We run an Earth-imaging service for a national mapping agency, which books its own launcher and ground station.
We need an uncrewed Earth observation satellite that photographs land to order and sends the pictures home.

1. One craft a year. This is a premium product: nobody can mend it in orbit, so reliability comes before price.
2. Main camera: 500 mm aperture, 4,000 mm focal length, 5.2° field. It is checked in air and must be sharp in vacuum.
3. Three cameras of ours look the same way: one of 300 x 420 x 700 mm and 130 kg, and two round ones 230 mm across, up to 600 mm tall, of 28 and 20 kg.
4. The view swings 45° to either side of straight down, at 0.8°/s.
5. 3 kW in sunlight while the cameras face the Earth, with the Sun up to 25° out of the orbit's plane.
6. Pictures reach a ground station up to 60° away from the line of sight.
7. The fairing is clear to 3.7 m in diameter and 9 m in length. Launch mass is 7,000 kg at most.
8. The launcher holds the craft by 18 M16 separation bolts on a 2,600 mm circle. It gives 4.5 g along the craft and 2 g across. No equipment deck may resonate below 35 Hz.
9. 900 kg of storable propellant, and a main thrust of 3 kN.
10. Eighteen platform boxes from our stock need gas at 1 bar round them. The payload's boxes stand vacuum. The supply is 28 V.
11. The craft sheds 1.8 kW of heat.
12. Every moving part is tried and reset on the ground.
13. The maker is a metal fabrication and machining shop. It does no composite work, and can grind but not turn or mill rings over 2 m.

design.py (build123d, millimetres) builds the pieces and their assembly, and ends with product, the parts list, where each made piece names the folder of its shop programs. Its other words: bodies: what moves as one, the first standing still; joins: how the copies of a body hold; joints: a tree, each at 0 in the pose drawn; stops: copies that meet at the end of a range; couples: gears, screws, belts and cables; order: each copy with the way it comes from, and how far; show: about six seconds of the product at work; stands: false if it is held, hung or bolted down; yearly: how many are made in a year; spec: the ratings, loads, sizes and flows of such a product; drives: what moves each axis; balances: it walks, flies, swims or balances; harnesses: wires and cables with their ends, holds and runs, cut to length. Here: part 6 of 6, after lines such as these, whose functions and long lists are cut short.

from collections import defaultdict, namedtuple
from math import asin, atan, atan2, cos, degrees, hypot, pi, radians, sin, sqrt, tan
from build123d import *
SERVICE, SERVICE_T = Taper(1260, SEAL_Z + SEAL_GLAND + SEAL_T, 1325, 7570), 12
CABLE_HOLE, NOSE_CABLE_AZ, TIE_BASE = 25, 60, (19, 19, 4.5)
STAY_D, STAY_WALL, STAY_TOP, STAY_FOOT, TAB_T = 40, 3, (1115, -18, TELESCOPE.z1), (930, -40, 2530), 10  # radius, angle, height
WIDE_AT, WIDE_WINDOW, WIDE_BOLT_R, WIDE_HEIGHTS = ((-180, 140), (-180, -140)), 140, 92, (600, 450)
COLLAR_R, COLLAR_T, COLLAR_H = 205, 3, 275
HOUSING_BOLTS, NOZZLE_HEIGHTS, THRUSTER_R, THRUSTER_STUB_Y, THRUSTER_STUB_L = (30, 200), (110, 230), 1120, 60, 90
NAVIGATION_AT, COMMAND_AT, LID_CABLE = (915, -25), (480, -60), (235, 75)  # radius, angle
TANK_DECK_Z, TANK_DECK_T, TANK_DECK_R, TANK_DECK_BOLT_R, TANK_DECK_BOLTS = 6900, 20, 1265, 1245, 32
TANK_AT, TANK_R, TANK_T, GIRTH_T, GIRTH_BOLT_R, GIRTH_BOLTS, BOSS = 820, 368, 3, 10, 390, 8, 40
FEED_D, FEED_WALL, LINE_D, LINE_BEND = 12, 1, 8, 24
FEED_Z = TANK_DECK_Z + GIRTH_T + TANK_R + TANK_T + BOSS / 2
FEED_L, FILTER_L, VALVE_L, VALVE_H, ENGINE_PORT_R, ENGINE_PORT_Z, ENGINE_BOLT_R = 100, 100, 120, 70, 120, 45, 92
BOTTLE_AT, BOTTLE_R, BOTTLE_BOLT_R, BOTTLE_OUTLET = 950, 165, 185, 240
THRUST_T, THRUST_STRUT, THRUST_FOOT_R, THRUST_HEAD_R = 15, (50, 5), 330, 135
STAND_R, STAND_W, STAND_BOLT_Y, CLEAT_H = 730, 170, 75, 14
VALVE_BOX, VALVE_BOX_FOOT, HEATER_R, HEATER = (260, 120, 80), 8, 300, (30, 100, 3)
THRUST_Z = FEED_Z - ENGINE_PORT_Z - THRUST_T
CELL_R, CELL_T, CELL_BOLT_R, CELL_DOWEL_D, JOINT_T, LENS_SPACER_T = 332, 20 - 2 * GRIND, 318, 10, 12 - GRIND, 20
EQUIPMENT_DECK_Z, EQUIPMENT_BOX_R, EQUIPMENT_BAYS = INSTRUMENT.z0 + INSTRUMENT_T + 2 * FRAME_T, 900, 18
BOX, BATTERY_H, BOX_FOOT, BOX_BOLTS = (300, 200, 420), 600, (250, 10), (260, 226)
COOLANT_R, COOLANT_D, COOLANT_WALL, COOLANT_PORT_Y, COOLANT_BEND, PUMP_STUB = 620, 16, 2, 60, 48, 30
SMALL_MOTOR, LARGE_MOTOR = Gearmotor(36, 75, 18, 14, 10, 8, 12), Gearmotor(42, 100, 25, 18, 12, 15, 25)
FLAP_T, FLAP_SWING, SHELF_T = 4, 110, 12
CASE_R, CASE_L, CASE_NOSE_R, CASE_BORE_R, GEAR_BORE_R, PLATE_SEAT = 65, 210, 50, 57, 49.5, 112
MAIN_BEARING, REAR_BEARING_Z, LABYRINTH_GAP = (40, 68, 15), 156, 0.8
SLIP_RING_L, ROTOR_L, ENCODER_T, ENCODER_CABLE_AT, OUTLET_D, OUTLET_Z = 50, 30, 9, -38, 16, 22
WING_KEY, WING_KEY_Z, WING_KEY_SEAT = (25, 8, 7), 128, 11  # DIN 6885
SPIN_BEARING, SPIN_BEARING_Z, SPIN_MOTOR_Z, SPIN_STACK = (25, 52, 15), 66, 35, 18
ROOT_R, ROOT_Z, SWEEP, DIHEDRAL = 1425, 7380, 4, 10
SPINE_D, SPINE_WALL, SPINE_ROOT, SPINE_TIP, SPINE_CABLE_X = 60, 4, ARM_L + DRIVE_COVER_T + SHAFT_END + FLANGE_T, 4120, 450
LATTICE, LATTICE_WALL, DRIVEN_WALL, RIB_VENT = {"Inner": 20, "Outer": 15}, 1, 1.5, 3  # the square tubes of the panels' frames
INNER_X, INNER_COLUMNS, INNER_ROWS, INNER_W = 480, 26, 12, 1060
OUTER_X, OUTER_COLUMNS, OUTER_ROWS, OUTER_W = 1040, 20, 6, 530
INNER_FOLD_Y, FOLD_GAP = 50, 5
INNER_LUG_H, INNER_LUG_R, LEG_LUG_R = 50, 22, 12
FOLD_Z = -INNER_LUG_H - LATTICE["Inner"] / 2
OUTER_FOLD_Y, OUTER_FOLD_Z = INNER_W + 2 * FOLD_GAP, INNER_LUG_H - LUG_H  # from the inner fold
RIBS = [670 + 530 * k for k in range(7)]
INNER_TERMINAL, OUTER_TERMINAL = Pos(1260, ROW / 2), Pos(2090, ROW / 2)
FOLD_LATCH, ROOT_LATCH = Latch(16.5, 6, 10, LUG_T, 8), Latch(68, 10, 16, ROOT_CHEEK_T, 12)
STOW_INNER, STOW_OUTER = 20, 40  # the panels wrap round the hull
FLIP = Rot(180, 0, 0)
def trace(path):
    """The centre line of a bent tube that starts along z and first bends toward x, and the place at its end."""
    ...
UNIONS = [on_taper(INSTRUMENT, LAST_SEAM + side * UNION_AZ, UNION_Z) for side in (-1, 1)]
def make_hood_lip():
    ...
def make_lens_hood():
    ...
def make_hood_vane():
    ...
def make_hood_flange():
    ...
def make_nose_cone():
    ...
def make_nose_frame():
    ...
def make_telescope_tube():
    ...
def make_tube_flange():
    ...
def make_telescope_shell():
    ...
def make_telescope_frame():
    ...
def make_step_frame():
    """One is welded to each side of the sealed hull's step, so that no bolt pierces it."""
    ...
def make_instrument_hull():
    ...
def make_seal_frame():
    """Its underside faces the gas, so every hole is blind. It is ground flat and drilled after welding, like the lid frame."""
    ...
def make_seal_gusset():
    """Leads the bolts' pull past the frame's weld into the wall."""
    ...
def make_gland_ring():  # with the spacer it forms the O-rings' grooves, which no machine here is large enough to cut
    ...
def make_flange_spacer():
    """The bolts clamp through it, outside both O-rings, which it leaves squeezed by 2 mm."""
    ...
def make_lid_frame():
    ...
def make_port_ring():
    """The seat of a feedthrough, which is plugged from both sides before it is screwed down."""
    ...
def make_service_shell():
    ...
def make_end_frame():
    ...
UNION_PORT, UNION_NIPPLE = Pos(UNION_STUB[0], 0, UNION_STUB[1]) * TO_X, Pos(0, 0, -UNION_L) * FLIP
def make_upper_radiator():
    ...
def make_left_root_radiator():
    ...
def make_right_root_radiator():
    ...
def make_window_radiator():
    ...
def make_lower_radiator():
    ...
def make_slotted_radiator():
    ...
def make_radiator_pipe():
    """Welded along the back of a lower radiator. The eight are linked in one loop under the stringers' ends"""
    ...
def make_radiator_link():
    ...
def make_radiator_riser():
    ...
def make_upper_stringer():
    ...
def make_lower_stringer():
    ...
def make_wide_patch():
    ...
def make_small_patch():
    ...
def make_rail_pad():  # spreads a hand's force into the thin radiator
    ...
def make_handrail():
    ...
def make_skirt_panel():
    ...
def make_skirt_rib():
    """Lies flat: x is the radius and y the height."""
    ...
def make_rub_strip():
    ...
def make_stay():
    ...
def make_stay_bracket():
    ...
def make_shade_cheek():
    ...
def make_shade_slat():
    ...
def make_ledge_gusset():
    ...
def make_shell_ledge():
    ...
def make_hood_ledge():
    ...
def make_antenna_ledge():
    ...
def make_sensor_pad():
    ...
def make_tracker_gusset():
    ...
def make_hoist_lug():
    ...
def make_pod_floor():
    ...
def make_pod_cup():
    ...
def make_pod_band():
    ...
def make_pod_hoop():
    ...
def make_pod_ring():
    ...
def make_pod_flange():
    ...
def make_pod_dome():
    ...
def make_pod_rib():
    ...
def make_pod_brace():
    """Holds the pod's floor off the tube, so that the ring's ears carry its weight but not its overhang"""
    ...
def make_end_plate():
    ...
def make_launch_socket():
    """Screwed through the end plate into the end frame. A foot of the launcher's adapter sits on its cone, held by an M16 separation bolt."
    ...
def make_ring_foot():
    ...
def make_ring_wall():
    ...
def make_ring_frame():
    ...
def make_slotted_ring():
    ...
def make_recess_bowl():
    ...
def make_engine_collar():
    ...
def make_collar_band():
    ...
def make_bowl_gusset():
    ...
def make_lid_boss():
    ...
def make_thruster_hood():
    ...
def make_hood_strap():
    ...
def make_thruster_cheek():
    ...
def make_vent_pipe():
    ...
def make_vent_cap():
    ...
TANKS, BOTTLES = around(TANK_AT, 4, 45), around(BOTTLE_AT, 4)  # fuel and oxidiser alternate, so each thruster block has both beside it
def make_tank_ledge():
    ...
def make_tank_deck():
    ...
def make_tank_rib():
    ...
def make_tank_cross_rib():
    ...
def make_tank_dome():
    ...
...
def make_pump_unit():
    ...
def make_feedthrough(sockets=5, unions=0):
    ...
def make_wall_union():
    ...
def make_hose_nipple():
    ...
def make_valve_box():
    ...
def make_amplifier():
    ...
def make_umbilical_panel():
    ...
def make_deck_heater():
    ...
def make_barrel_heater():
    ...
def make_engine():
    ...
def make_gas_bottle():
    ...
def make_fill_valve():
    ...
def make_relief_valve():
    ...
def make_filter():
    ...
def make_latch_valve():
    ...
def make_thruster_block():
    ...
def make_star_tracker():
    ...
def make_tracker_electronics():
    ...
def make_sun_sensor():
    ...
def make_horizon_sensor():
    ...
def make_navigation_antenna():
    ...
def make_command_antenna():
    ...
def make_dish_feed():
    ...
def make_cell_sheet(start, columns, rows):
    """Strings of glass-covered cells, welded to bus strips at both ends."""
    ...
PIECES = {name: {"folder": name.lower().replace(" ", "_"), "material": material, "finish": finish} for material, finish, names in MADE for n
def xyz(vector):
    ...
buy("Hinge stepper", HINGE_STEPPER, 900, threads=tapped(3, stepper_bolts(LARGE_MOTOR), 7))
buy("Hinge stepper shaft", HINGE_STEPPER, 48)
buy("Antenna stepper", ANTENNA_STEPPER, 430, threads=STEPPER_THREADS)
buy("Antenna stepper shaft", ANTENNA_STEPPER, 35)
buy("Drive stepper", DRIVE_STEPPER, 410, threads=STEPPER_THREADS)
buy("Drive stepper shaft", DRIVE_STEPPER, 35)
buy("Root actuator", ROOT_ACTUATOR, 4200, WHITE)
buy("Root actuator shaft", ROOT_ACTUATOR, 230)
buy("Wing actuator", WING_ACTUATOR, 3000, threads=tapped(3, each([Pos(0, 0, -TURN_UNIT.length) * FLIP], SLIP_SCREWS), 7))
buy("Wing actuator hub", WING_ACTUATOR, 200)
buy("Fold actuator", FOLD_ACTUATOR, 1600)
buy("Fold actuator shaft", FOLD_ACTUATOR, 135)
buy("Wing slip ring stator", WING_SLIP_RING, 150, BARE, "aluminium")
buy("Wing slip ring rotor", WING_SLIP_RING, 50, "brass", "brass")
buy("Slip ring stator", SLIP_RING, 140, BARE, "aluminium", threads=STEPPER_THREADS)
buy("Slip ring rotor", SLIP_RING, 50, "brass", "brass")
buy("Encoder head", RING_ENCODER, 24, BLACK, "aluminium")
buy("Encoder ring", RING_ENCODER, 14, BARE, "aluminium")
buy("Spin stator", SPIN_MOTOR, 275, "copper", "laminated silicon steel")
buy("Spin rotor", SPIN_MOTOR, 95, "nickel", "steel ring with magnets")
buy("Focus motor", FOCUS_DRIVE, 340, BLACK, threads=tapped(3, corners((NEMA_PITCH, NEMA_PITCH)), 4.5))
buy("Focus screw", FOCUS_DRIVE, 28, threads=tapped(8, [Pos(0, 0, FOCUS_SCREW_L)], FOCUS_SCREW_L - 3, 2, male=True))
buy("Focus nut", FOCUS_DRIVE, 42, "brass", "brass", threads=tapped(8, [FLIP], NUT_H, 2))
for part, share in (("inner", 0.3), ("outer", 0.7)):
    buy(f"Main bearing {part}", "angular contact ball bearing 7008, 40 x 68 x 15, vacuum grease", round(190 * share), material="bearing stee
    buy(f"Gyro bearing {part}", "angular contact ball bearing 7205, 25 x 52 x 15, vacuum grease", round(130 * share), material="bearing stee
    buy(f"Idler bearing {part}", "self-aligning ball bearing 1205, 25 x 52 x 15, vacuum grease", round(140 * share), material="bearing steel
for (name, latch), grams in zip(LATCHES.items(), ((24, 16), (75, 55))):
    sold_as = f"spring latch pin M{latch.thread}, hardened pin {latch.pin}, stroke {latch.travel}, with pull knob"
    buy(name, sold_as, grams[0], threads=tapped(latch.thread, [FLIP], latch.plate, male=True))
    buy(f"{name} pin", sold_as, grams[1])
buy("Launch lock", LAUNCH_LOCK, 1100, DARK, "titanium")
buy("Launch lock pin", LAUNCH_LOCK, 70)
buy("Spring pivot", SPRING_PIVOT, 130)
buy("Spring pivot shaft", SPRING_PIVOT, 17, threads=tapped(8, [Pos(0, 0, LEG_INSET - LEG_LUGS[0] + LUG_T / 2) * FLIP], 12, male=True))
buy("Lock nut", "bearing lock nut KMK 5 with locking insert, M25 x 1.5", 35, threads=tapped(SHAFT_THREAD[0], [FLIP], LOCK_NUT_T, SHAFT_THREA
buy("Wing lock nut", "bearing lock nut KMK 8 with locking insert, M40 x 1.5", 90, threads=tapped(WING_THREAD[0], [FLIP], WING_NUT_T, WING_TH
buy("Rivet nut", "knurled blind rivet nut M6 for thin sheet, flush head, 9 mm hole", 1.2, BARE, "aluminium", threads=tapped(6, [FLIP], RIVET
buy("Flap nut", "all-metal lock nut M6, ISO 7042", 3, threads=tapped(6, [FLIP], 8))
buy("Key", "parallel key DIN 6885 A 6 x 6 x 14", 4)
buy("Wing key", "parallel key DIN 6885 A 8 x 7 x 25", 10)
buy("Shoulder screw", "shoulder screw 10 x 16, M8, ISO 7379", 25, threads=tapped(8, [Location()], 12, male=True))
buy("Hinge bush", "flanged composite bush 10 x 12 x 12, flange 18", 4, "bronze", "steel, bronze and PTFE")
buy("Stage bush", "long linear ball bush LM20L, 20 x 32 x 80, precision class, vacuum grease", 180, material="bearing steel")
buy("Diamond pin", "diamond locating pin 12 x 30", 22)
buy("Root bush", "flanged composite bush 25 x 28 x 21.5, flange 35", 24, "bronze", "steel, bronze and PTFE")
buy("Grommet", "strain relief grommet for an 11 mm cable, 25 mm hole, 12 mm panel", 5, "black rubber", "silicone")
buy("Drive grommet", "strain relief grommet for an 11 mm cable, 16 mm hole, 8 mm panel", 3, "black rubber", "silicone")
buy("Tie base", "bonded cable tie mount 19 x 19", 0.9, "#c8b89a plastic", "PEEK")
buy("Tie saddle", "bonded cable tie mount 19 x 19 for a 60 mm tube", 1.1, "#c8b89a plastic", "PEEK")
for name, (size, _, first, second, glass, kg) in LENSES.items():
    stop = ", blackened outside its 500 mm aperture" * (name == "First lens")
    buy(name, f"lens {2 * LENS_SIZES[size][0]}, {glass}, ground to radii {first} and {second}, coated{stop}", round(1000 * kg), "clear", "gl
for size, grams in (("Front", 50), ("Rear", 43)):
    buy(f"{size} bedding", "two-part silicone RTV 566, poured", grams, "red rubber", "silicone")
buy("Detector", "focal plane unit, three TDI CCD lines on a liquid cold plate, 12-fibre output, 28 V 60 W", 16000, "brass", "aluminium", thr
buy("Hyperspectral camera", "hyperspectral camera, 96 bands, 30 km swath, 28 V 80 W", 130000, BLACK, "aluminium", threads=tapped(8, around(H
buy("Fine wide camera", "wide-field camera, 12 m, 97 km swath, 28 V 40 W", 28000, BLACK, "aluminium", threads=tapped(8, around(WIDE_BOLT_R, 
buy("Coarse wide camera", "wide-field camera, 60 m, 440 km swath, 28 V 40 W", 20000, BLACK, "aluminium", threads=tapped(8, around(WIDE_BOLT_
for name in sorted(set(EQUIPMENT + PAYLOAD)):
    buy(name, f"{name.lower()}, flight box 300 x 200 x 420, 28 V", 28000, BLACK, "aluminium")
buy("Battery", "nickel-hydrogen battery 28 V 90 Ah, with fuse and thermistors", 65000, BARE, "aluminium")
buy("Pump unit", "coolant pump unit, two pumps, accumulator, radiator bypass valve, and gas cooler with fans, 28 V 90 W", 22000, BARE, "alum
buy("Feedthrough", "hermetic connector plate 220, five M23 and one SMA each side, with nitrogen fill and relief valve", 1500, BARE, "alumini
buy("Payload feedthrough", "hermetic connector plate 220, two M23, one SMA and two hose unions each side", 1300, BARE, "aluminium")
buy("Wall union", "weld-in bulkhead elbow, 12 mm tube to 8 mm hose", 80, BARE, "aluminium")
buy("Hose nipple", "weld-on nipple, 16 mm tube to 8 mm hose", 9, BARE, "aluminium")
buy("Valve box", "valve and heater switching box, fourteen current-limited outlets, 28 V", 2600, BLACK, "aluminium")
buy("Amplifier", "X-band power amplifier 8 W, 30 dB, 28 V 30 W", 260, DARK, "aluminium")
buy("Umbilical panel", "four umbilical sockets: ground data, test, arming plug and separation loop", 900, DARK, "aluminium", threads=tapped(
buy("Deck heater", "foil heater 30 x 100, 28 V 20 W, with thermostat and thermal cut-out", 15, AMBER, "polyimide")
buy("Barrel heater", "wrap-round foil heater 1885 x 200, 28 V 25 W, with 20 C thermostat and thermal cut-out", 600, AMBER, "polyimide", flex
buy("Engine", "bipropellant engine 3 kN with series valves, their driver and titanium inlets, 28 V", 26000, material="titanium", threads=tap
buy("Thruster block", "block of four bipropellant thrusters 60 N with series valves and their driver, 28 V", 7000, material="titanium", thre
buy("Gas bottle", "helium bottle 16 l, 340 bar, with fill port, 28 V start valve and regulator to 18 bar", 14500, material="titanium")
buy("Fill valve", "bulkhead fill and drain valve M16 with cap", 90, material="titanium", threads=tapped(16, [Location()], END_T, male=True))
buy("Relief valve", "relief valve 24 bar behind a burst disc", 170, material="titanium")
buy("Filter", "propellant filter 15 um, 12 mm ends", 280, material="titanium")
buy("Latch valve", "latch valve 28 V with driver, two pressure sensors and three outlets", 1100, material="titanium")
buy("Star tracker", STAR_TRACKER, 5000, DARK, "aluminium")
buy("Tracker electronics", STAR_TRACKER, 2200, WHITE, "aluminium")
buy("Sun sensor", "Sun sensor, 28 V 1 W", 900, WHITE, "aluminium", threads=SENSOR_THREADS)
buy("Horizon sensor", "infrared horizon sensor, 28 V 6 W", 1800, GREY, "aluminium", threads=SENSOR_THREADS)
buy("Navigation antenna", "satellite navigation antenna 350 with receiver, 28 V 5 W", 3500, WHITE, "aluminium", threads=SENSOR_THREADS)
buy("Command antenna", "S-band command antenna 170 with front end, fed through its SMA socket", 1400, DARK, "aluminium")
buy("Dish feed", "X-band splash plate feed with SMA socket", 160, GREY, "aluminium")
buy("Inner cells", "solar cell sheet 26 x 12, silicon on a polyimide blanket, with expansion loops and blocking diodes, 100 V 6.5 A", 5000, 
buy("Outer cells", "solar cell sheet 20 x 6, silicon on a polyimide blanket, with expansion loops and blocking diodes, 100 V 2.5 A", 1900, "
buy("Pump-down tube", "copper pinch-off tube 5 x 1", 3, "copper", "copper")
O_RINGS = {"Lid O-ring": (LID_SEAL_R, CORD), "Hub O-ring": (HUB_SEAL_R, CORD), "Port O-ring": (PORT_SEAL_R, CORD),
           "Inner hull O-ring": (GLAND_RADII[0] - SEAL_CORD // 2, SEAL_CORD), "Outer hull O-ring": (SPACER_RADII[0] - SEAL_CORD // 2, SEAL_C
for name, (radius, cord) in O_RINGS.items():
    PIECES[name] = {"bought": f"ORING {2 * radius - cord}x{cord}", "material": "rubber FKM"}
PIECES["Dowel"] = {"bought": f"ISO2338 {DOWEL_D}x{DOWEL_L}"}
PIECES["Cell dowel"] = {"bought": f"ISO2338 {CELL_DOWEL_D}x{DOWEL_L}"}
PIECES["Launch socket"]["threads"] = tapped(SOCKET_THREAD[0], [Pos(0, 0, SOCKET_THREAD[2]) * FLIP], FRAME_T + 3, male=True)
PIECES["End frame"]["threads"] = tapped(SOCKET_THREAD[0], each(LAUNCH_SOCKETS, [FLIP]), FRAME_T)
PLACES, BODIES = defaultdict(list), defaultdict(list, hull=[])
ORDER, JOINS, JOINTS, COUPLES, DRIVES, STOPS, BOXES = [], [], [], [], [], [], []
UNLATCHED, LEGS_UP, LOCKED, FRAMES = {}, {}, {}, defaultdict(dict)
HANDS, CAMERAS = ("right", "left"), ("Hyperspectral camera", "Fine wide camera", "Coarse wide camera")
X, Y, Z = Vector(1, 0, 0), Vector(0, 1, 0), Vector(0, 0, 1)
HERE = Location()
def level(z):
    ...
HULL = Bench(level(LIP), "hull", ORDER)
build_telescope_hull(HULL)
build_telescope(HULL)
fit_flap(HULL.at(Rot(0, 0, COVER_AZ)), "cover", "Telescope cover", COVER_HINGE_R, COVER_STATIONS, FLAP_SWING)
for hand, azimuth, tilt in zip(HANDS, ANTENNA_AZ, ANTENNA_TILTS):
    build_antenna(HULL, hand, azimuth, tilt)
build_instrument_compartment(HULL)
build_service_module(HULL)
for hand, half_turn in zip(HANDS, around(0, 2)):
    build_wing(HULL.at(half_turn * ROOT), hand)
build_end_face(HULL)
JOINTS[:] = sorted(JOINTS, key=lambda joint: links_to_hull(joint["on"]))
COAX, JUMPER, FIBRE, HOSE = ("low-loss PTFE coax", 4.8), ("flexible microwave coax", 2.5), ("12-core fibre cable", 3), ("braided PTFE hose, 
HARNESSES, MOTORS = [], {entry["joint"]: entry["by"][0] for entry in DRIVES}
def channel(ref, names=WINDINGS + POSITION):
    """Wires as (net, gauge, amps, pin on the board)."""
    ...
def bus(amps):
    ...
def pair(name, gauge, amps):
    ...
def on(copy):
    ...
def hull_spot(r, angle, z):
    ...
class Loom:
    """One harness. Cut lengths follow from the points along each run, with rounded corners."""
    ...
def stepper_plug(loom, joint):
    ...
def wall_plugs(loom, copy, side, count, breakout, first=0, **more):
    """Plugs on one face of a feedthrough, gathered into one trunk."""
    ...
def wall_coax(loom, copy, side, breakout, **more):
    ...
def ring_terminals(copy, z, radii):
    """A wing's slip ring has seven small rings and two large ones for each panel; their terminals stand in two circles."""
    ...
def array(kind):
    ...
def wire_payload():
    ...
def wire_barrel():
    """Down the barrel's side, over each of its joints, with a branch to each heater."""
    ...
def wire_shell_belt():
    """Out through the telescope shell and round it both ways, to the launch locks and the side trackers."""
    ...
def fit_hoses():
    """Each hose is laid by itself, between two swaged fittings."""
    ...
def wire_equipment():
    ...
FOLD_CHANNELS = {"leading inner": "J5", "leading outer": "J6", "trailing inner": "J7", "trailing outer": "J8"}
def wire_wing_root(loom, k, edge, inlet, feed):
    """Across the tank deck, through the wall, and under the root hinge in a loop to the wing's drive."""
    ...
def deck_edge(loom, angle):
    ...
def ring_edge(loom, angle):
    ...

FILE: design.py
def wire_service():
    """Array and motor currents run apart from the sensors. Both harnesses are plugged in first, and the tank deck is lowered over them."""
    with Loom("Wing roots", "Root actuator-4") as loom:
        riser = loom.hold(None, HULL, (15, 45, 6600), Z)
        *arrays, feed = wall_plugs(loom, "Feedthrough-1", HERE, 3, riser, after="Feedthrough-1")
        edges = [loom.run(riser, deck_edge(loom, angle), bend=80) for angle in (20, 200)]
        boards = [wire_wing_root(loom, k, edges[k], inlet, feed) for k, inlet in enumerate(arrays)]
        crown = loom.run(riser, deck_edge(loom, 70), ring_edge(loom, 70), bend=70)
        lid = loom.run(crown, hull_spot(190, 70, 7380), hull_spot(*LID_CABLE, 7450), hull_spot(*LID_CABLE, 7600),
                       loom.hold("Engine collar-1", HULL.at(Rot(0, 0, LID_CABLE[1])), (COLLAR_R, 0, 7700), Z, X), slack=35)
        loom.connect(channel("J4"), boards[0]["J4"], loom.run(lid, on(MOTORS["engine lid"]).spot(0, 0, -200), stepper_plug(loom, "engine lid")))

    with Loom("Service", "Root actuator-4") as loom:
        riser = loom.hold(None, HULL, (-13, -40, 6540), Z)
        sensor_feed, valve_feed = wall_plugs(loom, "Feedthrough-1", HERE, 2, riser, first=3, after="Feedthrough-1")
        edges, crowns, pipes, valves, bottles = [], [], [], [], []

        def overhead(start, copy, *points, socket=FLIP, by="push-pull"):
            """To a socket that looks down from the end face; the slack lets it be plugged before its unit is lowered."""
            return loom.run(start, *points, on(copy).at(socket).spot(0, 0, 110), loom.end(copy, socket, by), slack=50)

        for k in range(4):
            quarter, side = HULL.at(Rot(0, 0, 90 * k)), HULL.at(Rot(0, 0, 90 * k + 20))
            edges.append(loom.run(riser, deck_edge(loom, 90 * k + 10), bend=80))
            crowns.append(loom.run(edges[k], ring_edge(loom, 90 * k + 20), bend=60))
            pipes.append(loom.run(crowns[k], quarter.spot(200, 50, FEED_Z + 40), loom.hold(f"Right thruster pipe-{k + 1}", quarter, (620, THRUSTER_STUB_Y, FEED_Z + LINE_D / 2), X, Z, "tie")))
            pipes[k].trunk = [crowns[k]]
            valves.append(loom.run(crowns[k], side.spot(200, 30, 7460), on(f"Latch valve-{k + 1}").spot(0, 0, 165), loom.end(f"Latch valve-{k + 1}", VALVE_SOCKET)))
            valves.append(overhead(pipes[k], f"Thruster block-{k + 1}", quarter.spot(950, 10, 7350), quarter.spot(THRUSTER_R - 20, 0, 7380)))
            stand = loom.hold(f"Pipe stand-{k + 1}", quarter, (STAND_R + TAB_T / 2, 0, FEED_Z - 30), Z, X)
            bottles.append(loom.run(pipes[k], quarter.spot(680, 30, 7365), quarter.spot(STAND_R + TAB_T, 0, 7365), stand, loom.end(f"Gas bottle-{k + 1}", BOTTLE_SOCKET), cover=None))
        engine = loom.run(crowns[1], hull_spot(230, 105, 7350), hull_spot(230, 90, FEED_Z), loom.end("Engine-1", ENGINE_SOCKET))
        box = on("Valve box-1")
        fan = loom.run(edges[1], box.spot(-395, 75, 240), loom.hold(None, box, (-230, 75, 240), X), bend=70)
        inlet, heaters, *outlets, start = (loom.run(fan, box.at(socket).spot(0, 0, 150), loom.end("Valve box-1", socket, "push-pull" if k else "M23", keyed="keyways"), bend=40,
                                                    cover="tape" if socket is VALVE_BOX_SOCKETS[-1] else None) for k, socket in enumerate(VALVE_BOX_SOCKETS))
        loom.connect(bus(10), valve_feed, inlet)
        for outlet, valve in zip(outlets, [*valves, engine]):
            loom.connect(bus(4 if valve is engine else 2), outlet, valve)
        for number, bottle in enumerate(bottles, 1):
            loom.connect(pair(f"START{number}", 26, 1), start, bottle)
        loom.connect(pair("HEATER", 20, 2.9), heaters, *(loom.run(edge, hull_spot(205, 90 * k + 35, TANK_DECK_Z + 40), loom.end(f"Deck heater-{k + 1}", level(HEATER[2]), "lead", pitch=3), bend=20)
                                                         for k, edge in enumerate(edges)))
        loom.link(COAX, wall_coax(loom, "Feedthrough-1", HERE, riser, after="Feedthrough-1"), overhead(crowns[3], "Command antenna-2", hull_spot(190, 285, 7420), by="SMA"))
        sensors = [overhead(crowns[k], f"Star tracker-{number}", hull_spot(190, 90 * k + 15, 7420)) for k, number in enumerate((5, 3, 4))]
        sensors += [overhead(pipes[k], copy, hull_spot(860, 90 * k + 4, 7400)) for k, copy in ((0, "Navigation antenna-1"), (0, "Sun sensor-1"), (2, "Sun sensor-2"))]
        loom.connect(bus(2), sensor_feed, overhead(pipes[3], "Umbilical panel-1", hull_spot(860, 280, 7400), socket=UMBILICAL_PLUG), *sensors)


def wire_wing(k, name):
    """Out of the spine's underside, and over each fold along its axis."""
    with Loom(f"{name.title()} wing", f"@panel {4 * k + 4}") as loom:
        wing, under = HULL.at(Rot(0, 0, 180 * k) * ROOT * Rot(0, -DIHEDRAL, 0)), FOLD_Z + INNER_LUG_H
        copy = f"Wing slip ring rotor-{k + 1}"
        rotor = loom.end(copy, level(ROTOR_L), "lead", pins=ring_terminals(copy, ROTOR_L, (6.5, 3.4)))
        first, second = (loom.tie_down(f"Spine-{k + 1}", wing, (x, 0, -SPINE_D / 2), X, -Z, "Tie saddle") for x in (SPINE_CABLE_X + 100, 780))
        loom.run(rotor, wing.spot(SPINE_CABLE_X - 30, 0, 0), wing.spot(SPINE_CABLE_X + 22, 0, -48), first, bend=25, cover="braid")
        loom.run(first, wing.spot(RIBS[0] - 50, 0, -46), wing.spot(RIBS[0] + 25, 0, -46), second, bend=25)
        for edge, side in (("leading", 1), ("trailing", -1)):
            number, fold = 2 * k + 1 + (side < 0), INNER_FOLD_Y + OUTER_FOLD_Y

            def spot(x, y, z):
                return wing.spot(x, side * y, z)

            def on_rail(kind, rail, x, y):
                return loom.tie_down(FRAMES[f"{name} {edge} {kind} fold"][rail], wing, (x, side * y, under), X, -Z)

            def on_rib(y):
                return loom.tie_down(FRAMES[f"{name} {edge} inner fold"][RIBS[1]], wing, (RIBS[1], side * y, under), Y, -Z)

            inner = loom.run(first, spot(442, 14, -72), spot(442, INNER_FOLD_Y + 10, FOLD_Z - 5), stepper_plug(loom, f"{name} {edge} inner fold"), bend=20)
            rim = loom.run(second, on_rail("inner", "near", 1100, INNER_FOLD_Y + 15), slack=15, cover=None)
            middle = loom.run(rim, spot(RIBS[1], INNER_FOLD_Y + 15, -16), on_rib(200), on_rib(450))
            tip = loom.run(middle, on_rib(900))
            outer = loom.run(tip, spot(1160, 950, -18), spot(995, 930, -14), loom.hold(f"Inner skin-{number}", wing, (995, side * 1020, -under), Y, -Z),
                             spot(995, fold - 10, FOLD_Z + OUTER_FOLD_Z), stepper_plug(loom, f"{name} {edge} outer fold"))
            rim = loom.run(tip, spot(1260, fold - 20, -16), on_rail("inner", "far", 1350, fold - 15))
            beyond = loom.run(rim, spot(1650, fold, -25), on_rail("outer", "near", 1950, fold + FOLD_GAP + LATTICE["Outer"] / 2), slack=4, cover=None)
            for kind, motor, start, terminal in (("Inner", inner, middle, INNER_TERMINAL), ("Outer", outer, beyond, OUTER_TERMINAL)):
                ref = FOLD_CHANNELS[f"{edge} {kind.lower()}"]
                loom.connect(channel(ref), rotor, motor, loose=True)
                loom.connect(array(kind), loom.run(start, loom.end(f"{kind} cells-{number}", terminal * FLIP, "solder", pitch=4), bend=30, cover="twisted"), rotor)


wire_payload()
wire_barrel()
wire_shell_belt()
wire_equipment()
fit_hoses()
wire_service()
for index, hand in enumerate(HANDS):
    wire_wing(index, hand)


def copies(name, piece):
    return [place * piece for place in PLACES[name]]


if __name__ == "__main__":
    assembly = Compound(children=[
        *copies("Nose cone", make_nose_cone()),  # Nose cone
        *copies("Nose frame", make_nose_frame()),  # Nose frame
        *copies("Telescope tube", make_telescope_tube()),  # Telescope tube
        *copies("Tube flange", make_tube_flange()),  # Tube flange
        *copies("Skirt rib", make_skirt_rib()),  # Skirt rib
        *copies("Pod rib", make_pod_rib()),  # Pod rib
        *copies("Stay bracket", make_stay_bracket()),  # Stay bracket
        *copies("Pod brace", make_pod_brace()),  # Pod brace
        *copies("Lens hood", make_lens_hood()),  # Lens hood
        *copies("Hood vane", make_hood_vane()),  # Hood vane
        *copies("Hood lip", make_hood_lip()),  # Hood lip
        *copies("Hood flange", make_hood_flange()),  # Hood flange
        *copies("Cover shelf", make_cover_shelf()),  # Cover shelf
        *copies("Hood ledge", make_hood_ledge()),  # Hood ledge
        *copies("Antenna ledge", make_antenna_ledge()),  # Antenna ledge
        *copies("Antenna arm", make_antenna_arm()),  # Antenna arm
        *copies("Pod cup", make_pod_cup()),  # Pod cup
        *copies("Pod floor", make_pod_floor()),  # Pod floor
        *copies("Pod band", make_pod_band()),  # Pod band
        *copies("Pod hoop", make_pod_hoop()),  # Pod hoop
        *copies("Pod ring", make_pod_ring()),  # Pod ring
        *copies("Pod flange", make_pod_flange()),  # Pod flange
        *copies("Pod dome", make_pod_dome()),  # Pod dome
        *copies("Skirt panel", make_skirt_panel()),  # Skirt panel
        *copies("Rub strip", make_rub_strip()),  # Rub strip
        *copies("Telescope shell", make_telescope_shell()),  # Telescope shell
        *copies("Telescope frame", make_telescope_frame()),  # Telescope frame
        *copies("Ledge gusset", make_ledge_gusset()),  # Ledge gusset
        *copies("Shell ledge", make_shell_ledge()),  # Shell ledge
        *copies("Hoist lug", make_hoist_lug()),  # Hoist lug
        *copies("Lock pad", make_lock_pad()),  # Lock pad
        *copies("Tracker gusset", make_tracker_gusset()),  # Tracker gusset
        *copies("Sensor pad", make_sensor_pad()),  # Sensor pad
        *copies("Shade slat", make_shade_slat()),  # Shade slat
        *copies("Shade cheek", make_shade_cheek()),  # Shade cheek
        *copies("Stay", make_stay()),  # Stay
        *copies("Seat ring", make_seat_ring()),  # Seat ring
        *copies("Bipod strut", make_bipod_strut()),  # Bipod strut
        *copies("Payload deck", make_payload_deck()),  # Payload deck
        *copies("Payload pipe", make_payload_pipe()),  # Payload pipe
        *copies("Deck gusset", make_deck_gusset()),  # Deck gusset
        *copies("Gusset ring", make_gusset_ring()),  # Gusset ring
        *copies("Lens barrel", make_lens_barrel()),  # Lens barrel
        *copies("Plain flange", make_plain_flange()),  # Plain flange
        *copies("Tapped flange", make_tapped_flange()),  # Tapped flange
        *copies("Front cell", make_front_cell()),  # Front cell
        *copies("Lens clip", make_lens_clip()),  # Lens clip
        *copies("Short spacer", make_short_spacer()),  # Short spacer
        *copies("Long spacer", make_long_spacer()),  # Long spacer
        *copies("Rear cell", make_rear_cell()),  # Rear cell
        *copies("Short barrel", make_short_barrel()),  # Short barrel
        *copies("Mount barrel", make_mount_barrel()),  # Mount barrel
        *copies("Barrel flange", make_barrel_flange()),  # Barrel flange
        *copies("Head barrel", make_head_barrel()),  # Head barrel
        *copies("Barrel head", make_barrel_head()),  # Barrel head
        *copies("Guide post", make_guide_post()),  # Guide post
        *copies("Post washer", make_post_washer()),  # Post washer
        *copies("Focus stage", make_focus_stage()),  # Focus stage
        *copies("Focus bridge", make_focus_bridge()),  # Focus bridge
        *copies("Board tray", make_board_tray()),  # Board tray
        *copies("Drive board", make_drive_board()),  # Drive board
        *copies("Tray lid", make_tray_lid()),  # Tray lid
        *copies("Motor lug", make_motor_lug()),  # Motor lug
        *copies("Pin lug", make_pin_lug()),  # Pin lug
        *copies("Telescope cover", make_telescope_cover()),  # Telescope cover
        *copies("Drive lug", make_drive_lug()),  # Drive lug
        *copies("Bush lug", make_bush_lug()),  # Bush lug
        *copies("Antenna yoke", make_antenna_yoke()),  # Antenna yoke
        *copies("Antenna stem", make_antenna_stem()),  # Antenna stem
        *copies("Dish", make_dish()),  # Dish
        *copies("Instrument hull", make_instrument_hull()),  # Instrument hull
        *copies("Step frame", make_step_frame()),  # Step frame
        *copies("Seal frame", make_seal_frame()),  # Seal frame
        *copies("Seal gusset", make_seal_gusset()),  # Seal gusset
        *copies("Port ring", make_port_ring()),  # Port ring
        *copies("Radiator riser", make_radiator_riser()),  # Radiator riser
        *copies("Lower stringer", make_lower_stringer()),  # Lower stringer
        *copies("Equipment deck", make_equipment_deck()),  # Equipment deck
        *copies("Equipment rib", make_equipment_rib()),  # Equipment rib
        *copies("Equipment cross rib", make_equipment_cross_rib()),  # Equipment cross rib
        *copies("Coolant pipe", make_coolant_pipe()),  # Coolant pipe
        *copies("Drive case", make_drive_case()),  # Drive case
        *copies("Drive upright", make_drive_upright()),  # Drive upright
        *copies("Drive shaft", make_drive_shaft()),  # Drive shaft
        *copies("Drive gear", make_drive_gear()),  # Drive gear
        *copies("Motor plate", make_motor_plate()),  # Motor plate
        *copies("Pinion", make_pinion()),  # Pinion
        *copies("Drive cover", make_drive_cover()),  # Drive cover
        *copies("Gyro case", make_gyro_case()),  # Gyro case
        *copies("Flywheel", make_flywheel()),  # Flywheel
        *copies("Spindle", make_spindle()),  # Spindle
        *copies("Gyro lid", make_gyro_lid()),  # Gyro lid
        *copies("Hub shim", make_hub_shim()),  # Hub shim
        *copies("Gyro hub", make_gyro_hub()),  # Gyro hub
        *copies("Trunnion", make_trunnion()),  # Trunnion
        *copies("Idler upright", make_idler_upright()),  # Idler upright
        *copies("Gyro base", make_gyro_base()),  # Gyro base
        *copies("Flange spacer", make_flange_spacer()),  # Flange spacer
        *copies("Gland ring", make_gland_ring()),  # Gland ring
        *copies("Service shell", make_service_shell()),  # Service shell
        *copies("Lid frame", make_lid_frame()),  # Lid frame
        *copies("Tank ledge", make_tank_ledge()),  # Tank ledge
        *copies("End frame", make_end_frame()),  # End frame
        *copies("Upper stringer", make_upper_stringer()),  # Upper stringer
        *copies("Root saddle", make_root_saddle()),  # Root saddle
        *copies("Tank deck", make_tank_deck()),  # Tank deck
        *copies("Tank rib", make_tank_rib()),  # Tank rib
        *copies("Tank cross rib", make_tank_cross_rib()),  # Tank cross rib
        *copies("Pipe stand", make_pipe_stand()),  # Pipe stand
        *copies("Thrust strut", make_thrust_strut()),  # Thrust strut
        *copies("Thrust ring", make_thrust_ring()),  # Thrust ring
        *copies("Girth ring", make_girth_ring()),  # Girth ring
        *copies("Tank diaphragm", make_tank_diaphragm()),  # Tank diaphragm
        *copies("Tank dome", make_tank_dome()),  # Tank dome
        *copies("Outlet boss", make_outlet_boss()),  # Outlet boss
        *copies("Gas boss", make_gas_boss()),  # Gas boss
        *copies("Gas pipe", make_gas_pipe()),  # Gas pipe
        *copies("Gas fill pipe", make_gas_fill_pipe()),  # Gas fill pipe
        *copies("Fill pipe", make_fill_pipe()),  # Fill pipe
        *copies("Engine pipe", make_engine_pipe()),  # Engine pipe
        *copies("Feed pipe", make_feed_pipe()),  # Feed pipe
        *copies("Left thruster pipe", make_left_thruster_pipe()),  # Left thruster pipe
        *copies("Right thruster pipe", make_right_thruster_pipe()),  # Right thruster pipe
        *copies("Pipe cleat", make_pipe_cleat()),  # Pipe cleat
        *copies("Right root radiator", make_right_root_radiator()),  # Right root radiator
        *copies("Upper radiator", make_upper_radiator()),  # Upper radiator
        *copies("Left root radiator", make_left_root_radiator()),  # Left root radiator
        *copies("Window radiator", make_window_radiator()),  # Window radiator
        *copies("Wide patch", make_wide_patch()),  # Wide patch
        *copies("Small patch", make_small_patch()),  # Small patch
        *copies("Lower radiator", make_lower_radiator()),  # Lower radiator

        *copies("Radiator pipe", make_radiator_pipe()),  # Radiator pipe
        *copies("Slotted radiator", make_slotted_radiator()),  # Slotted radiator
        *copies("Radiator link", make_radiator_link()),  # Radiator link
        *copies("Rail pad", make_rail_pad()),  # Rail pad
        *copies("Handrail", make_handrail()),  # Handrail
        *copies("Root base", make_root_base()),  # Root base
        *copies("Root cheek", make_root_cheek()),  # Root cheek
        *copies("Wing case", make_wing_case()),  # Wing case
        *copies("Labyrinth ring", make_labyrinth_ring()),  # Labyrinth ring
        *copies("Wing shaft", make_wing_shaft()),  # Wing shaft
        *copies("Root arm", make_root_arm()),  # Root arm
        *copies("Spine", make_spine()),  # Spine
        *copies("Spine flange", make_spine_flange()),  # Spine flange
        *copies("Motor collar", make_motor_collar()),  # Motor collar
        *copies("Spine extension", make_spine_extension()),  # Spine extension
        *copies("Pin collar", make_pin_collar()),  # Pin collar
        *copies("Near spine leg", make_near_spine_leg()),  # Near spine leg
        *copies("Far spine leg", make_far_spine_leg()),  # Far spine leg
        *copies("Spine cap", make_spine_cap()),  # Spine cap
        *copies("Inner rail", make_inner_rail()),  # Inner rail
        *copies("Inner rib", make_inner_rib()),  # Inner rib
        *copies("Driven rib", make_driven_rib()),  # Driven rib
        *copies("Fold arm", make_fold_arm()),  # Fold arm
        *copies("Inner lug", make_inner_lug()),  # Inner lug
        *copies("Inner skin", make_inner_skin()),  # Inner skin
        *copies("Outer rail", make_outer_rail()),  # Outer rail
        *copies("Outer rib", make_outer_rib()),  # Outer rib
        *copies("Leg lug", make_leg_lug()),  # Leg lug
        *copies("Outer skin", make_outer_skin()),  # Outer skin
        *copies("Near panel leg", make_near_panel_leg()),  # Near panel leg
        *copies("Far panel leg", make_far_panel_leg()),  # Far panel leg
        *copies("End plate", make_end_plate()),  # End plate
        *copies("Ring foot", make_ring_foot()),  # Ring foot
        *copies("Ring wall", make_ring_wall()),  # Ring wall
        *copies("Ring frame", make_ring_frame()),  # Ring frame
        *copies("Vent pipe", make_vent_pipe()),  # Vent pipe
        *copies("Vent cap", make_vent_cap()),  # Vent cap
        *copies("Thruster hood", make_thruster_hood()),  # Thruster hood
        *copies("Hood strap", make_hood_strap()),  # Hood strap
        *copies("Thruster cheek", make_thruster_cheek()),  # Thruster cheek
        *copies("Launch socket", make_launch_socket()),  # Launch socket
        *copies("Recess bowl", make_recess_bowl()),  # Recess bowl
        *copies("Slotted ring", make_slotted_ring()),  # Slotted ring
        *copies("Engine collar", make_engine_collar()),  # Engine collar
        *copies("Collar band", make_collar_band()),  # Collar band
        *copies("Bowl gusset", make_bowl_gusset()),  # Bowl gusset
        *copies("Lid shelf", make_lid_shelf()),  # Lid shelf
        *copies("Engine lid", make_engine_lid()),  # Engine lid
        *copies("Lid boss", make_lid_boss()),  # Lid boss
        *copies("Dowel", make_dowel()),  # Dowel
        *copies("Diamond pin", make_diamond_pin()),  # Diamond pin
        *copies("Hyperspectral camera", make_hyperspectral_camera()),  # Hyperspectral camera
        *copies("Fine wide camera", make_wide_camera(WIDE_HEIGHTS[0])),  # Fine wide camera
        *copies("Coarse wide camera", make_wide_camera(WIDE_HEIGHTS[1])),  # Coarse wide camera
        *copies("Hose nipple", make_hose_nipple()),  # Hose nipple
        *copies("Barrel heater", make_barrel_heater()),  # Barrel heater
        *copies("Cell dowel", make_dowel(CELL_DOWEL_D)),  # Cell dowel
        *copies("Third lens", make_lens("Third lens")),  # Third lens
        *copies("Front bedding", make_bedding("Front")),  # Front bedding
        *copies("Second lens", make_lens("Second lens")),  # Second lens
        *copies("First lens", make_lens("First lens")),  # First lens
        *copies("Fourth lens", make_lens("Fourth lens")),  # Fourth lens
        *copies("Rear bedding", make_bedding("Rear")),  # Rear bedding
        *copies("Fifth lens", make_lens("Fifth lens")),  # Fifth lens
        *copies("Sixth lens", make_lens("Sixth lens")),  # Sixth lens
        *copies("Stage bush", make_ball_bush()),  # Stage bush
        *copies("Detector", make_detector()),  # Detector
        *copies("Focus nut", make_focus_nut()),  # Focus nut
        *copies("Focus motor", make_focus_motor()),  # Focus motor
        *copies("Focus screw", make_focus_screw()),  # Focus screw
        *copies("Payload controller", make_avionics_box(sockets=SOCKET_COUNTS["Payload controller"])),  # Payload controller
        *copies("Image processor", make_avionics_box(sockets=SOCKET_COUNTS["Image processor"])),  # Image processor
        *copies("Mass memory", make_avionics_box(sockets=SOCKET_COUNTS["Mass memory"])),  # Mass memory
        *copies("Downlink transmitter", make_avionics_box(sockets=SOCKET_COUNTS["Downlink transmitter"])),  # Downlink transmitter
        *copies("Telemetry unit", make_avionics_box()),  # Telemetry unit
        *copies("Rate gyro unit", make_avionics_box()),  # Rate gyro unit
        *copies("Horizon sensor", make_horizon_sensor()),  # Horizon sensor
        *copies("Command antenna", make_command_antenna()),  # Command antenna
        *copies("Tracker electronics", make_tracker_electronics()),  # Tracker electronics
        *copies("Star tracker", make_star_tracker()),  # Star tracker
        *copies("Launch lock", make_launch_lock()),  # Launch lock
        *copies("Launch lock pin", make_launch_lock_pin()),  # Launch lock pin
        *copies("Hinge stepper", make_plugged_stepper(LARGE_MOTOR)),  # Hinge stepper
        *copies("Hinge stepper shaft", make_stepper_shaft(LARGE_MOTOR, key_turn=90)),  # Hinge stepper shaft
        *copies("Hinge bush", make_bush(10, 12, 12, 18)),  # Hinge bush
        *copies("Flap nut", make_flap_nut()),  # Flap nut
        *copies("Shoulder screw", make_shoulder_screw()),  # Shoulder screw
        *copies("Amplifier", make_amplifier()),  # Amplifier
        *copies("Antenna stepper", make_plugged_stepper(SMALL_MOTOR)),  # Antenna stepper
        *copies("Antenna stepper shaft", make_stepper_shaft(SMALL_MOTOR)),  # Antenna stepper shaft
        *copies("Dish feed", make_dish_feed()),  # Dish feed
        *copies("Wall union", make_wall_union()),  # Wall union
        *copies("Port O-ring", make_o_ring(*O_RINGS["Port O-ring"])),  # Port O-ring
        *copies("Payload feedthrough", make_feedthrough(sockets=2, unions=2)),  # Payload feedthrough
        *copies("Pump unit", make_pump_unit()),  # Pump unit
        *copies("Main bearing inner", make_bearing_ring(MAIN_BEARING, outer=False)),  # Main bearing inner
        *copies("Main bearing outer", make_bearing_ring(MAIN_BEARING, outer=True)),  # Main bearing outer
        *copies("Key", make_key()),  # Key
        *copies("Lock nut", make_lock_nut()),  # Lock nut
        *copies("Encoder ring", make_encoder_ring()),  # Encoder ring
        *copies("Drive stepper", make_drive_stepper()),  # Drive stepper
        *copies("Drive stepper shaft", make_stepper_shaft(SMALL_MOTOR, key_turn=0)),  # Drive stepper shaft
        *copies("Slip ring stator", make_slip_ring_stator()),  # Slip ring stator
        *copies("Slip ring rotor", make_slip_ring_rotor()),  # Slip ring rotor
        *copies("Encoder head", make_encoder_head()),  # Encoder head
        *copies("Spin rotor", make_spin_rotor()),  # Spin rotor
        *copies("Lid O-ring", make_o_ring(*O_RINGS["Lid O-ring"])),  # Lid O-ring
        *copies("Hub O-ring", make_o_ring(*O_RINGS["Hub O-ring"])),  # Hub O-ring
        *copies("Gyro bearing inner", make_bearing_ring(SPIN_BEARING, outer=False)),  # Gyro bearing inner
        *copies("Gyro bearing outer", make_bearing_ring(SPIN_BEARING, outer=True)),  # Gyro bearing outer
        *copies("Spin stator", make_spin_stator()),  # Spin stator
        *copies("Pump-down tube", make_pump_down_tube()),  # Pump-down tube
        *copies("Idler bearing inner", make_bearing_ring(SPIN_BEARING, outer=False)),  # Idler bearing inner
        *copies("Idler bearing outer", make_bearing_ring(SPIN_BEARING, outer=True)),  # Idler bearing outer
        *copies("Battery", make_avionics_box(BATTERY_H)),  # Battery
        *copies("Power regulator", make_avionics_box(sockets=SOCKET_COUNTS["Power regulator"])),  # Power regulator
        *copies("Power switching unit", make_avionics_box(sockets=SOCKET_COUNTS["Power switching unit"])),  # Power switching unit
        *copies("Flight computer", make_avionics_box(sockets=SOCKET_COUNTS["Flight computer"])),  # Flight computer
        *copies("Gyro electronics", make_avionics_box(sockets=SOCKET_COUNTS["Gyro electronics"])),  # Gyro electronics
        *copies("Propulsion controller", make_avionics_box(sockets=SOCKET_COUNTS["Propulsion controller"])),  # Propulsion controller
        *copies("Transponder", make_avionics_box(sockets=SOCKET_COUNTS["Transponder"])),  # Transponder
        *copies("Inner hull O-ring", make_o_ring(*O_RINGS["Inner hull O-ring"])),  # Inner hull O-ring
        *copies("Outer hull O-ring", make_o_ring(*O_RINGS["Outer hull O-ring"])),  # Outer hull O-ring
        *copies("Feedthrough", make_feedthrough()),  # Feedthrough
        *copies("Engine", make_engine()),  # Engine
        *copies("Valve box", make_valve_box()),  # Valve box
        *copies("Deck heater", make_deck_heater()),  # Deck heater
        *copies("Relief valve", make_relief_valve()),  # Relief valve
        *copies("Gas bottle", make_gas_bottle()),  # Gas bottle
        *copies("Latch valve", make_latch_valve()),  # Latch valve
        *copies("Filter", make_filter()),  # Filter
        *copies("Grommet", make_grommet(CABLE_HOLE, SERVICE_T)),  # Grommet
        *copies("Root bush", make_bush(25, 28, 21.5, 35)),  # Root bush
        *copies("Drive grommet", make_grommet(OUTLET_D, CASE_R - CASE_BORE_R)),  # Drive grommet
        *copies("Root actuator", make_root_actuator()),  # Root actuator
        *copies("Root actuator shaft", make_root_actuator_shaft()),  # Root actuator shaft
        *copies("Wing actuator", make_wing_actuator()),  # Wing actuator
        *copies("Wing actuator hub", make_wing_actuator_hub()),  # Wing actuator hub
        *copies("Wing lock nut", make_wing_lock_nut()),  # Wing lock nut
        *copies("Wing key", make_key(WING_KEY)),  # Wing key
        *copies("Wing slip ring stator", make_wing_slip_ring_stator()),  # Wing slip ring stator
        *copies("Wing slip ring rotor", make_slip_ring_rotor()),  # Wing slip ring rotor
        *copies("Fold actuator", make_fold_actuator()),  # Fold actuator
        *copies("Fold actuator shaft", make_fold_actuator_shaft()),  # Fold actuator shaft
        *copies("Rivet nut", make_rivet_nut()),  # Rivet nut
        *copies("Root latch", make_latch(ROOT_LATCH)),  # Root latch
        *copies("Root latch pin", make_latch_pin(ROOT_LATCH)),  # Root latch pin
        *copies("Inner cells", make_cell_sheet(INNER_X, INNER_COLUMNS, INNER_ROWS)),  # Inner cells
        *copies("Fold latch", make_latch(FOLD_LATCH)),  # Fold latch
        *copies("Fold latch pin", make_latch_pin(FOLD_LATCH)),  # Fold latch pin
        *copies("Outer cells", make_cell_sheet(OUTER_X, OUTER_COLUMNS, OUTER_ROWS)),  # Outer cells
        *copies("Spring pivot", make_spring_pivot()),  # Spring pivot
        *copies("Spring pivot shaft", make_spring_pivot_shaft()),  # Spring pivot shaft
        *copies("Thruster block", make_thruster_block()),  # Thruster block
        *copies("Sun sensor", make_sun_sensor()),  # Sun sensor
        *copies("Fill valve", make_fill_valve()),  # Fill valve
        *copies("Umbilical panel", make_umbilical_panel()),  # Umbilical panel
        *copies("Navigation antenna", make_navigation_antenna()),  # Navigation antenna
        *copies("Tie base", make_tie_base()),  # Tie base
        *copies("Tie saddle", make_tie_saddle()),  # Tie saddle
        *copies("Screw M3x8", make_cap_screw(3, 8)),  # Screw M3x8
        *copies("Screw M3x10", make_cap_screw(3, 10)),  # Screw M3x10
        *copies("Screw M3x12", make_cap_screw(3, 12)),  # Screw M3x12
        *copies("Screw M4x18", make_cap_screw(4, 18)),  # Screw M4x18
        *copies("Screw M4x30", make_cap_screw(4, 30)),  # Screw M4x30
        *copies("Screw M4x50", make_cap_screw(4, 50)),  # Screw M4x50
        *copies("Screw M5x12", make_cap_screw(5, 12)),  # Screw M5x12
        *copies("Screw M5x14", make_cap_screw(5, 14)),  # Screw M5x14
        *copies("Screw M5x16", make_cap_screw(5, 16)),  # Screw M5x16
        *copies("Screw M5x20", make_cap_screw(5, 20)),  # Screw M5x20
        *copies("Screw M5x25", make_cap_screw(5, 25)),  # Screw M5x25
        *copies("Screw M5x30", make_cap_screw(5, 30)),  # Screw M5x30
        *copies("Screw M5x60", make_cap_screw(5, 60)),  # Screw M5x60
        *copies("Screw M6x16", make_cap_screw(6, 16)),  # Screw M6x16
        *copies("Screw M6x20", make_cap_screw(6, 20)),  # Screw M6x20
        *copies("Screw M6x25", make_cap_screw(6, 25)),  # Screw M6x25
        *copies("Screw M6x30", make_cap_screw(6, 30)),  # Screw M6x30
        *copies("Screw M6x35", make_cap_screw(6, 35)),  # Screw M6x35
        *copies("Screw M8x16", make_cap_screw(8, 16)),  # Screw M8x16
        *copies("Screw M8x20", make_cap_screw(8, 20)),  # Screw M8x20
        *copies("Screw M8x25", make_cap_screw(8, 25)),  # Screw M8x25
        *copies("Screw M8x30", make_cap_screw(8, 30)),  # Screw M8x30
        *copies("Screw M8x35", make_cap_screw(8, 35)),  # Screw M8x35
        *copies("Screw M8x40", make_cap_screw(8, 40)),  # Screw M8x40
        *copies("Screw M8x130", make_cap_screw(8, 130)),  # Screw M8x130
        *copies("Screw M10x25", make_cap_screw(10, 25)),  # Screw M10x25
        *copies("Screw M10x30", make_cap_screw(10, 30)),  # Screw M10x30
        *copies("Screw M10x35", make_cap_screw(10, 35)),  # Screw M10x35
        *copies("Screw M10x45", make_cap_screw(10, 45)),  # Screw M10x45
        *copies("Screw M10x50", make_cap_screw(10, 50)),  # Screw M10x50
        *copies("Set screw M3x4", make_set_screw(3, 4)),  # Set screw M3x4
        *copies("Set screw M5x16", make_set_screw(5, 16)),  # Set screw M5x16
        *copies("Set screw M8x20", make_set_screw(8, 20)),  # Set screw M8x20
        *copies("Sunk screw M3x10", make_sunk_screw(3, 10)),  # Sunk screw M3x10
        *copies("Sunk screw M3x16", make_sunk_screw(3, 16)),  # Sunk screw M3x16
        *copies("Sunk screw M3x25", make_sunk_screw(3, 25)),  # Sunk screw M3x25
    ])


def wings(root, turn=0, inner=0, outer=0):
    folds = {f"{edge} {kind} fold": angle for edge in ("leading", "trailing") for kind, angle in (("inner", inner), ("outer", outer))}
    return {f"{hand} {joint}": angle for hand in HANDS for joint, angle in {"root": root, "wing": turn, **folds}.items()}


def stowed(share):
    """The wings wrapped, and swung down by this share of their way."""
    return wings(share * (90 + DIHEDRAL), SWEEP, STOW_INNER, STOW_OUTER)


def at_rest(joints):
    return dict.fromkeys(joints, 0)


def imaging(sun, tilt, cross, gimbal, wheel, focus):
    """The wings follow the Sun and the dishes a ground station, while the gyros steer and the detector is focused."""
    dishes = {f"{hand} antenna {axis}": angle for hand in HANDS for axis, angle in (("tilt", tilt), ("cross", cross))}
    gyros = {f"{axis} {k + 1}": angle for k in range(len(GYROS)) for axis, angle in (("gimbal", gimbal), ("wheel", wheel * (-1) ** k))}
    return {"right wing": sun, "left wing": -sun, "focus": focus, **dishes, **gyros}


TANK_MIDDLE = HULL.at(TANKS[0]).point(0, 0, TANK_DECK_Z)
COOLANT_PORTS = [[HULL.point(COOLANT_PORT_X, side * COOLANT_PORT_Y, EQUIPMENT_DECK_Z + COOLANT_D / 2) for side in (1, -1)],
                 [HULL.at(union * UNION_NIPPLE).point(0, 0, -5) for union in UNIONS],
                 [on("Payload pipe-1").at(end).point(0, 0, -5) for end in (FLIP, trace(PAYLOAD_PIPE_PATH)[1])]]
FLOWS = [  # one of four like feed lines, on both sides of its diaphragm, and the coolant's pipes: equipment deck, radiators, payload deck
    {"of": "helium", "bar": 18, "in": HULL.at(BOTTLES[0]).point(0, 0, TANK_DECK_Z - BOTTLE_OUTLET), "out": HULL.at(TANKS[0]).point(0, 0, TANK_DECK_Z - TANK_R), "bore": 4},
    {"of": "propellant", "bar": 18, "in": TANK_MIDDLE, "out": xyz(hull_spot(ENGINE_PORT_R, 45, FEED_Z)), "bore": 8},
    *({"of": "coolant", "bar": 2, "in": inlet, "out": outlet, "bore": bore} for (inlet, outlet), bore in zip(COOLANT_PORTS, (10, 7, 7))),
]
LOADS = [{"in": "Instrument hull-1", "bar": 1}, {"in": "Tank dome-1", "bar": 18}, {"on": "Engine-1", "newtons": 3000, "way": [0, 0, -1], "at": HULL.point(0, 0, THRUST_Z + THRUST_T)}]

product = {
    "name": "Resurs-P Earth observation satellite",
    "yearly": 1,
    "pieces": PIECES,
    "bodies": dict(BODIES),
    # Welds are TIG, and orbital TIG on pipes; those between the radiators, and to the thruster blocks and fill valves, are made in place.
    # Glue is epoxy, and silicone at cells and their film, lenses and their clips, heaters and slip ring rotors. Every screw is set with thread locker.
    "joins": JOINS,
    "joints": JOINTS,  # the controller keeps dishes and wings off the hull
    "couples": COUPLES,
    "stops": STOPS,
    # Roots, turns and folds work in weightlessness. On the ground the wings hang from a support frame: their weight is over the drives' rated torque, but under their peak.
    # The wings are turned edge-on for a burn. Its 0.06 g asks 55 N m of a root, or 0.8 kN of its latch pin.
    "drives": DRIVES,
    "harnesses": HARNESSES,
    "order": ORDER,
    "balances": True,  # it flies
    "stands": False,  # on the ground and in the launcher it is bolted by the 18 sockets of its end face, and it is hoisted by four lugs
    "show": [
        {"move": UNLATCHED, "seconds": 0.1},
        {"move": {"cover": -FLAP_SWING, **stowed(0.5)}, "seconds": 0.9},
        {"move": {**stowed(1), **LEGS_UP}, "seconds": 0.8},
        {"move": LOCKED, "seconds": 0.3},  # ready for launch
        {"move": at_rest(LOCKED), "seconds": 0.2},
        {"move": {**stowed(0.5), **at_rest(LEGS_UP)}, "seconds": 0.8},
        {"move": {"cover": 0, "engine lid": FLAP_SWING, **wings(0)}, "seconds": 1.2},
        {"move": at_rest(UNLATCHED), "seconds": 0.1},  # deployed, and ready to raise the orbit
        {"move": {"engine lid": 0, **imaging(55, -50, 30, 120, 360, 4)}, "seconds": 2},
        {"move": imaging(0, 0, 0, 0, 720, 0), "seconds": 1.5},
    ],
    "spec": {"grams": 5400000, "volts": 28, "flows": FLOWS, "loads": LOADS},  # dry: 6,300 kg at launch less 900 kg of propellant
}
